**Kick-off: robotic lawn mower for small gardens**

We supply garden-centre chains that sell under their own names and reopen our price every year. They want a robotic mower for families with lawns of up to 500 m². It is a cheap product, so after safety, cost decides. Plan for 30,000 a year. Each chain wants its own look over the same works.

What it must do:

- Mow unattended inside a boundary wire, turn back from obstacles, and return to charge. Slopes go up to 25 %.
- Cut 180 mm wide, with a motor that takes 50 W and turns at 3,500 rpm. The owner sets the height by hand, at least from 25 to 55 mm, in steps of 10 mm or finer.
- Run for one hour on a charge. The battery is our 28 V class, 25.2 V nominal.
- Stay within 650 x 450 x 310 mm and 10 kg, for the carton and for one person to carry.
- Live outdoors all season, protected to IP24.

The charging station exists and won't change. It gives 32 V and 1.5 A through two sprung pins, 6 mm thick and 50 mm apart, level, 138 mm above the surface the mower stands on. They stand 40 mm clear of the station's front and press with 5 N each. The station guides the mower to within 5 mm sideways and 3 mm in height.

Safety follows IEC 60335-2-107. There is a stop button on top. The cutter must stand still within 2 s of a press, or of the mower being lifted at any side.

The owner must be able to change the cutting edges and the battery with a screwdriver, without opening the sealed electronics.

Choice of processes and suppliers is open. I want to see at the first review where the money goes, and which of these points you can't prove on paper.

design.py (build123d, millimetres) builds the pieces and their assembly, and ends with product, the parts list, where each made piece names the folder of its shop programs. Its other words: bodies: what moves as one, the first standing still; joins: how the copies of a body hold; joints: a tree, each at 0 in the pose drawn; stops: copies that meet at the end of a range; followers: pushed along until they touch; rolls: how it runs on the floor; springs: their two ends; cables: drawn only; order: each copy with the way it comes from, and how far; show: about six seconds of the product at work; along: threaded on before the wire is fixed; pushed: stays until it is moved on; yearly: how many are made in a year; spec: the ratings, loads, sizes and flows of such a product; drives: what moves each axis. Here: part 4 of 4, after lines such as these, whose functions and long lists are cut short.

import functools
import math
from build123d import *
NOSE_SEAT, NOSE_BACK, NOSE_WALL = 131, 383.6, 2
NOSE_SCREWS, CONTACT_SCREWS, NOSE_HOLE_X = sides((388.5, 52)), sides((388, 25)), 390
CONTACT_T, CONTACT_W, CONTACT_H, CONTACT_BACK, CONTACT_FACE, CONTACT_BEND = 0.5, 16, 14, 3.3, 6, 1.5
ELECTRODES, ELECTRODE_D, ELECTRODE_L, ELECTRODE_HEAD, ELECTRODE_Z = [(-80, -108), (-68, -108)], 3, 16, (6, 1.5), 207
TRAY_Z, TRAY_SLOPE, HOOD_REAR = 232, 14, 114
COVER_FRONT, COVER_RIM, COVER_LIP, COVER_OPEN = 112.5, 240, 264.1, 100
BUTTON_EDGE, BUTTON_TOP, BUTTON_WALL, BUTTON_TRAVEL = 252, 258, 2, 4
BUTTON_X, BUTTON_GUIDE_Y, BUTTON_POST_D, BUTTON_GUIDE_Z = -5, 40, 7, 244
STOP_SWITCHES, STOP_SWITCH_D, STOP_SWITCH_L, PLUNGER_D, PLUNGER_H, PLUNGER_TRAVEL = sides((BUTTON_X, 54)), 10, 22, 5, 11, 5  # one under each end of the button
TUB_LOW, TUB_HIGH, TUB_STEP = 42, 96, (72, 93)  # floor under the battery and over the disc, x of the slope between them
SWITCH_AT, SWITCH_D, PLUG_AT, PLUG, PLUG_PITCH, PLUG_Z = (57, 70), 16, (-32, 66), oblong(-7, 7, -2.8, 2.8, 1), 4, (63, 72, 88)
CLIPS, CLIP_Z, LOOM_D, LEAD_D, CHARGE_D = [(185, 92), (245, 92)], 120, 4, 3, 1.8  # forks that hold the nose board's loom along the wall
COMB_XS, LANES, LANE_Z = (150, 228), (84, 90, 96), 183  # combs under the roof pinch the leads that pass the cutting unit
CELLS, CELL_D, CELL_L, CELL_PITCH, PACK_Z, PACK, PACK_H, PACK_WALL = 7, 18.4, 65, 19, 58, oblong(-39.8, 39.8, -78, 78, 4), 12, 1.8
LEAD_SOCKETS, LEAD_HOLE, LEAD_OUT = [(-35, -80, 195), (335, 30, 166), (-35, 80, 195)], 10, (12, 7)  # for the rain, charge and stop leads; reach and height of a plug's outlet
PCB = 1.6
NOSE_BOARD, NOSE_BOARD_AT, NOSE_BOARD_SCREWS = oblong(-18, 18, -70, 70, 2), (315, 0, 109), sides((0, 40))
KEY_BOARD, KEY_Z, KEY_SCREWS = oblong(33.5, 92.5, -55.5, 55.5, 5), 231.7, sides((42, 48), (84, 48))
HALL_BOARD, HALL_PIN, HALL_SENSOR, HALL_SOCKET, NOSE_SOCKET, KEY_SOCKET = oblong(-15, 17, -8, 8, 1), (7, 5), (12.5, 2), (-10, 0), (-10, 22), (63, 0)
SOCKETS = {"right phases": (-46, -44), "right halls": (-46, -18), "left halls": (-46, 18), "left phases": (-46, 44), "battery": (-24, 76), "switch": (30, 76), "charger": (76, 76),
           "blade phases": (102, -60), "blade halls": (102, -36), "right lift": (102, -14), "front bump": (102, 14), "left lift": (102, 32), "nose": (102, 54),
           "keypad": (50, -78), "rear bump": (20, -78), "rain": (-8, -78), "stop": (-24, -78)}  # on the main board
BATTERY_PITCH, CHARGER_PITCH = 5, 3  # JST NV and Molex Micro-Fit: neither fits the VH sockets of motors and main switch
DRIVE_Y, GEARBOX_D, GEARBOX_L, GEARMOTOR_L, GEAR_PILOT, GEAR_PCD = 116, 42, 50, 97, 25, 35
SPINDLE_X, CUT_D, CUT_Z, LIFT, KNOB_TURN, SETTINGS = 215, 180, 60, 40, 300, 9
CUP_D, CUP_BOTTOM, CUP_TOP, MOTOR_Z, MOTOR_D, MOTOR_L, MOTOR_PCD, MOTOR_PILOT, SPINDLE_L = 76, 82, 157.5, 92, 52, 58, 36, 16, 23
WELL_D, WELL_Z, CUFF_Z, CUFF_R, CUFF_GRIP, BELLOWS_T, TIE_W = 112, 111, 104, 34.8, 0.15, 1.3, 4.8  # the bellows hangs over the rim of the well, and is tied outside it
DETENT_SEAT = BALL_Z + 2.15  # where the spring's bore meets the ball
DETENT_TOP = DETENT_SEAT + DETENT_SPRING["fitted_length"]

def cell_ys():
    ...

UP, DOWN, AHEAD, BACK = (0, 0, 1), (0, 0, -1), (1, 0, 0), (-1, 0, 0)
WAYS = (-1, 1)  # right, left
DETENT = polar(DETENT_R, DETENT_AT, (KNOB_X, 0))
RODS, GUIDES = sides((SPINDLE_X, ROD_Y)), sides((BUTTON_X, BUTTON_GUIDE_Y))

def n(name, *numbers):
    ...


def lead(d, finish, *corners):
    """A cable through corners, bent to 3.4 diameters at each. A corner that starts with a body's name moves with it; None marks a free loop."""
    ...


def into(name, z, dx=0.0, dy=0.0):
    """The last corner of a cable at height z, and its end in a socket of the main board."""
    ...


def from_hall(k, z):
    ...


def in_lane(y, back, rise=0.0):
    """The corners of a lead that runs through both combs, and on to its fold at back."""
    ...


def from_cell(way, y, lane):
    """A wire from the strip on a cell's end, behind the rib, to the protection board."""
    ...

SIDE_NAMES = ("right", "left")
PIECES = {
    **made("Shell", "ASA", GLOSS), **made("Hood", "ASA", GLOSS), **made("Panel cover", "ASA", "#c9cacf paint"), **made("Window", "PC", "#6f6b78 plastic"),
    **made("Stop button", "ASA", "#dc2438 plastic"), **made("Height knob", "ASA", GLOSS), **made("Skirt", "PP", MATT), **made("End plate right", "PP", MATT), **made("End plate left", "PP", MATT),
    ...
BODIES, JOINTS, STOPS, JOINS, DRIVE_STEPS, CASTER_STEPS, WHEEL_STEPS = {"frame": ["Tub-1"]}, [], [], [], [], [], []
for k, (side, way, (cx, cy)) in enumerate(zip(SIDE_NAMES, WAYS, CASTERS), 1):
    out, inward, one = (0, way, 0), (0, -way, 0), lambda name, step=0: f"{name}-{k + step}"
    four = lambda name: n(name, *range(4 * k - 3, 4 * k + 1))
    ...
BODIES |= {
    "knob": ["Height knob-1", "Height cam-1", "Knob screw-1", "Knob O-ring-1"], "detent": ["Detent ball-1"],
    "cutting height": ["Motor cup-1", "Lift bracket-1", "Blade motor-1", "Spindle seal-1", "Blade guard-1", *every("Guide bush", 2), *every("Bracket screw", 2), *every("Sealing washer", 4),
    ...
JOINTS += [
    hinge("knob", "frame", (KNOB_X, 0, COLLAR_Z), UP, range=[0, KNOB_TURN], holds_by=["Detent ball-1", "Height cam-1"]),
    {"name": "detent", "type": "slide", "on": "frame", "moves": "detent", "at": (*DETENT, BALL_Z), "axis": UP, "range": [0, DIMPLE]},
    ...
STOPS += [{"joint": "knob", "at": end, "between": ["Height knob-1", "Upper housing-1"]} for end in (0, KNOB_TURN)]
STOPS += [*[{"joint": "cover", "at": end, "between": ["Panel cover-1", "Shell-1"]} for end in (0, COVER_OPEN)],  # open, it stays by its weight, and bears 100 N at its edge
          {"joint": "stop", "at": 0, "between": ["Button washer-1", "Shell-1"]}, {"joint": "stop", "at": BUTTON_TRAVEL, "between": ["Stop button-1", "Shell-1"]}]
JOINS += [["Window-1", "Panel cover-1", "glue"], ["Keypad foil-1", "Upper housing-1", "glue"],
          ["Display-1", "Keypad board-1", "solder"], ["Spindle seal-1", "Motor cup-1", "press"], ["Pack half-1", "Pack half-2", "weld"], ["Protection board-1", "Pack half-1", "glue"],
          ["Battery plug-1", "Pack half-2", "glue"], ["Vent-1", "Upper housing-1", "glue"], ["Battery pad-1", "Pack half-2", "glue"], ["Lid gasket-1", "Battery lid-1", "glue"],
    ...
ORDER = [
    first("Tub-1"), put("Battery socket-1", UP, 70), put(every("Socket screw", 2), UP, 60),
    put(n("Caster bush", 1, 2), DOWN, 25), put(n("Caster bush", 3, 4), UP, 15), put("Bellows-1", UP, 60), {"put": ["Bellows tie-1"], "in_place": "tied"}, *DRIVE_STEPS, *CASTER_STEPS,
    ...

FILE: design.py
# Electrics
# Rails: pack, 7 cells 3.0 Ah, 25.2 V (29.4 V charged), 10 A protection board -> battery plug -> fuse 7 A -> main switch -> VM, up to 2.7 A mean and 7 A peak;
#   5 V 1 A from a step-down converter, for the motors' Hall sensors and the buzzer; 3.3 V 0.2 A from a regulator, for controller, display, nose board and Hall boards;
#   3 V from a coin cell, for the controller's clock.
# Charging: 32 V 1.5 A from the station -> contacts -> fuse 3 A, diode and charge switch -> the pack's side of the main switch, which so cuts off both supplies.
#   Comparators, fed by the station or from VM, open the charge switch at 29.4 V, and close it again as the voltage sinks, so that the cells fill. They also open it when the pack's thermistor is under 0 or over 45 deg C, or missing; the controller can only hold it open.
# Right and left wheel motor, 0.8 A rated, 1.6 A peak: a three-phase bridge each (5 A), by the "phases" cable; their Hall sensors count travel, by the "halls" cable. They brake through their bridges.
# Blade motor, 2.1 A rated, 4.9 A peak: a third bridge (5 A), by "blade phases" and "blade halls", which loop for the 40 mm of lift.
#   To stop it, the bridge is shut off and three FETs (50 A) short the windings: 14 A at first, and the disc stands in a second.
# Stop button: two normally closed switches in series ride on the shell with it, by "stop". Either one, a broken wire or a shell that is off clears a latch,
#   which brakes all three motors until the controller sets it again, at the start key.
# Each Hall board has two linear sensors. One feeds the controller; the other a comparator, whose threshold is set at the end of the line.
# Lift: a caster that drops 7 of its 12 mm lowers the field at its board ("right lift", "left lift") from 26 to 8 mT. Either one, for 0.3 s, clears the blade's latch.
# Bump: a shift of the shell by 3.5 mm, any way, takes a magnet off its sensor ("front bump", "rear bump") and lowers the field from 12 to 10 mT.
# Boundary wire: two coils and amplifiers on the nose board, by "nose". Keys and display: by "keypad". Rain electrodes: by "rain". Tilt: an accelerometer on the main board.
# The cables to motors and boards are sheathed, with a core for each pole of their plug: phases 3, motor sensors 5, Hall boards and nose 4, keypad 7.
# Each lead from the upper housing lies in a fold over the main board, which is its service loop.
# The plugs at the boards, and the solder joints at cells, switches, contacts and electrodes, are where the cables end
LOOM, SIGNAL, POLES = "black rubber", "grey plastic", ("black plastic", "red plastic")
MOTOR_BACK, MOTOR_TOP, GUARD_BOARD_Z, CARRIAGE = DRIVE_Y - GEARMOTOR_L, MOTOR_Z + MOTOR_L, PACK_Z - PACK_H + PACK_WALL + 4, "cutting height"
(CLIP_BACK, CLIP_Y), (RAIN_SOCKET, CHARGE_SOCKET, STOP_SOCKET), TAG_Z = CLIPS[0], LEAD_SOCKETS, TRAY_Z - STOP_SWITCH_L

CABLES = [
    *[lead(LOOM_D, LOOM, (-8, way * MOTOR_BACK, 108), (-8, way * 2.5, 108), (-75, way * 12, 108), (-75, way * 44, 156), *into(f"{side} phases", 156)) for side, way in zip(SIDE_NAMES, WAYS)],
    *[lead(LEAD_D, SIGNAL, (-8, way * MOTOR_BACK, 94), (-8, way * 6, 94), (-70, way * 4, 94), (-70, way * 6, 130), (-70, way * 18, 152), *into(f"{side} halls", 152)) for side, way in zip(SIDE_NAMES, WAYS)],
    lead(LOOM_D, LOOM, (CARRIAGE, 237, -8, MOTOR_TOP), (CARRIAGE, 237, -8, 164), (CARRIAGE, 256, -8, 164), None, (266, -LANES[0] + 8, 166), *in_lane(-LANES[0], 38), (38, -60, 164), *into("blade phases", 164)),
    lead(LEAD_D, SIGNAL, (CARRIAGE, 237, 0, MOTOR_TOP), (CARRIAGE, 237, 0, 164), (CARRIAGE, 252, 0, 164), None, (272, -LANES[1] + 8, 166), *in_lane(-LANES[1], 32), (32, -36, 170), *into("blade halls", 170)),
    lead(LEAD_D, SIGNAL, *from_hall(0, 172), (-24, 62, 172), (0, 62, 170), (0, -50, 164), *into("rear bump", 160)),
    lead(LEAD_D, SIGNAL, *from_hall(1, 140), (280, LANES[1], 146), *in_lane(LANES[1], 18), (18, 14, 174), *into("front bump", 174)),
    lead(LEAD_D, SIGNAL, *from_hall(2, 136), (285, -LANES[2], 146), *in_lane(-LANES[2], 18), (18, -14, 174), *into("right lift", 174)),
    lead(LEAD_D, SIGNAL, *from_hall(3, 136), (285, LANES[2], 146), *in_lane(LANES[2], 8), (8, 32, 165), *into("left lift", 165)),
    lead(LOOM_D, SIGNAL, (NOSE_BOARD_AT[0] + NOSE_SOCKET[0], NOSE_SOCKET[1], NOSE_BOARD_AT[2] + PCB + 0.5), (NOSE_BOARD_AT[0] + NOSE_SOCKET[0], NOSE_SOCKET[1], 130), (278, CLIP_Y, CLIP_Z), (CLIP_BACK - 12, CLIP_Y, CLIP_Z), (135, 76, 150), *into("nose", 150)),
    lead(LOOM_D, SIGNAL, (*KEY_SOCKET, KEY_Z - 0.5), (*KEY_SOCKET, 154), (-14, 0, 154), (-14, -54, 154), (30, -62, 154), *into("keypad", 154)),
    lead(1.4, SIGNAL, *[(x, way * y, z) for way in WAYS for x, y, z in ((BUTTON_X - 2, STOP_SWITCHES[1][1], TAG_Z), (BUTTON_X - 2, STOP_SWITCHES[1][1], 203), (-46, 42, 203))[::-way]]),
]
for pole, d, way in zip((POLES[0], SIGNAL, POLES[1]), (2, 1.4, 2), (-1, 0, 1)):  # the middle wire is the thermistor's
    x = PLUG_AT[0] + PLUG_PITCH * way
    CABLES += [lead(d, pole, (x, PLUG_AT[1], GUARD_BOARD_Z), (x, PLUG_AT[1], PLUG_Z[0])),
               lead(d, pole, (x, PLUG_AT[1], PLUG_Z[2]), (x, PLUG_AT[1], 96), (x, 94, 112), (SOCKETS["battery"][0] + BATTERY_PITCH * way, 94, 152), *into("battery", 152, BATTERY_PITCH * way))]
for pole, way, contact, electrode, switch in zip(POLES, WAYS, CONTACT_SCREWS, ELECTRODES, STOP_SWITCHES):
    pin, (gx, gy, gz), (rx, ry, rz), (sx, sy, sz) = 2 * way, CHARGE_SOCKET, RAIN_SOCKET, STOP_SOCKET
    slack = [(BUTTON_X + 2, switch[1], 199), (-50, -45, 199), (-50, 98, 199), (22, 98, 202)] if way < 0 else [(BUTTON_X + 2, switch[1], 202), (14, switch[1], 202), (22, 68, 202), (70, 68, 202)]
    CABLES += [
        lead(2, pole, (SWITCH_AT[0] + 3 * way, SWITCH_AT[1], TUB_LOW + 30), (SWITCH_AT[0] + 3 * way, SWITCH_AT[1], 90), (SWITCH_AT[0] + pin, 94, 112), (SOCKETS["switch"][0] + pin, 94, 152), *into("switch", 152, pin)),
        lead(CHARGE_D, pole, (NOSE_HOLE_X, contact[1] - way * CONTACT_W / 2, NOSE_SEAT + 1), (NOSE_HOLE_X, way, NOSE_SEAT + 1.6), (NOSE_HOLE_X, way, 118), (374, pin - 12, 118), (374, pin - 30, 141), (357 - pin, pin - 45, 161),
             (352 - pin, -76 + pin, 163), (gx + way, -76 + pin, 168), (gx + way, gy - 40, gz + LEAD_OUT[1]), (gx + way, gy - LEAD_OUT[0], gz + LEAD_OUT[1])),
        lead(CHARGE_D, pole, (gx, gy + way, gz - 8), (gx, gy + way, 142 + 1.5 * way), (315, 70, 144 + 1.5 * way), (268, LANES[0], 166 + 1.5 * way), *in_lane(LANES[0], 24 - way, way), (24 - way, 76, 165 - way), *into("charger", 165 - way, -way * CHARGER_PITCH / 2)),
        lead(1.4, SIGNAL, (*electrode, ELECTRODE_Z - ELECTRODE_L), (*electrode, 182 + pin), (-40, -112, 182 + pin), (20 - pin, -112, 182 + pin), (20 - pin, -108, rz + LEAD_OUT[1]),
             (20 - pin, ry - way, rz + LEAD_OUT[1]), (rx + LEAD_OUT[0], ry - way, rz + LEAD_OUT[1])),
        lead(1.4, SIGNAL, (rx - way, ry, rz - 8), (rx - way, ry, 161), (rx - way, 20 + way, 161), (SOCKETS["rain"][0] + 1.25 * way, 20 + way, 161), *into("rain", 161, 1.25 * way)),
        lead(1.4, SIGNAL, (BUTTON_X + 2, switch[1], TAG_Z), *slack, (slack[-1][0], sy - way, sz + LEAD_OUT[1]), (sx + LEAD_OUT[0], sy - way, sz + LEAD_OUT[1])),
        lead(1.4, SIGNAL, (sx + way, sy, sz - 8), (sx + way, sy, 168 - way), (-77, 62, 168 - way), (-77, -55, 168 - way), *into("stop", 168 - way, -2.5 * way)),
    ]
TAPS = [cell_ys()[0], *[y + CELL_PITCH / 2 for y in cell_ys()[:-1]], cell_ys()[-1]]  # both tabs, and each link for the balancer
CABLES += [lead(1.5 if k in (0, CELLS) else 0.8, POLES[k > 0], *from_cell(1 if k % 2 else -1, y, k // 2)) for k, y in enumerate(TAPS)]

product = {
    "name": "Robotic lawn mower",
    "yearly": 30000,
    "pieces": PIECES, "bodies": BODIES, "joins": JOINS, "joints": JOINTS, "stops": STOPS,
    # The ramp runs between two followers and drives the carriage both ways; the carriage's weight takes up the play
    "followers": [{"joint": "cutting height", "between": ["Lift bracket-1", "Height cam-1"], "pushed": True}, {"joint": "detent", "between": ["Detent ball-1", "Height cam-1"], "toward": -1},
                  *[{"joint": f"{side} stop switch", "between": [f"Stop switch plunger-{k}", "Stop button-1"], "toward": -1} for k, side in enumerate(SIDE_NAMES, 1)]],
    "springs": [*[{"copy": f"Button spring-{k}", "from": ["frame", (*spot, BUTTON_GUIDE_Z)], "to": ["stop", (*spot, BUTTON_TOP - BUTTON_WALL)]} for k, spot in enumerate(GUIDES, 1)],
                {"copy": "Detent spring-1", "from": ["detent", (*DETENT, DETENT_SEAT)], "to": ["frame", (*DETENT, DETENT_TOP)]},
                {"copy": "Bellows-1", "from": ["frame", (SPINDLE_X, 0, WELL_Z)], "to": ["cutting height", (SPINDLE_X, 0, CUP_BOTTOM)]}],  # a seal that stretches
    "drives": [*[{"joint": f"{side} wheel", "by": [f"Wheel gearmotor-{k}", f"Wheel gearmotor shaft-{k}"], "rated": 2.5, "peak": 5, "speed": 216} for k, side in enumerate(SIDE_NAMES, 1)],
               {"joint": "disc", "by": ["Blade motor-1", "Blade motor shaft-1"], "rated": 0.12, "peak": 0.28, "speed": 21000}],
    "rolls": {"along": AHEAD, "wheels": [*[[f"{side} wheel", f"Tread-{k}"] for k, side in enumerate(SIDE_NAMES, 1)], *[[f"{side} caster wheel", *n("Caster wheel half", k, k + 2)] for k, side in enumerate(SIDE_NAMES, 1)]]},
    "cables": CABLES,
    "order": ORDER,
    "show": [{"move": {"knob": 225}, "seconds": 1}, {"move": {"cover": COVER_OPEN}, "seconds": 0.6}, {"move": {"cover": 0}, "seconds": 0.5},
             {"move": {"roll": 600, "disc": 3600}, "seconds": 3, "steady": True}, {"move": {"stop": BUTTON_TRAVEL}, "seconds": 0.3}, {"move": {"stop": 0, "knob": 0}, "seconds": 0.8}],
    "spec": {"grams": 8800, "size": [577, 400, 274], "volts": 25.2, "watts": 50, "ip": 24, "run_hours": 1, "use": "outdoor", "rpm": 3500},
}
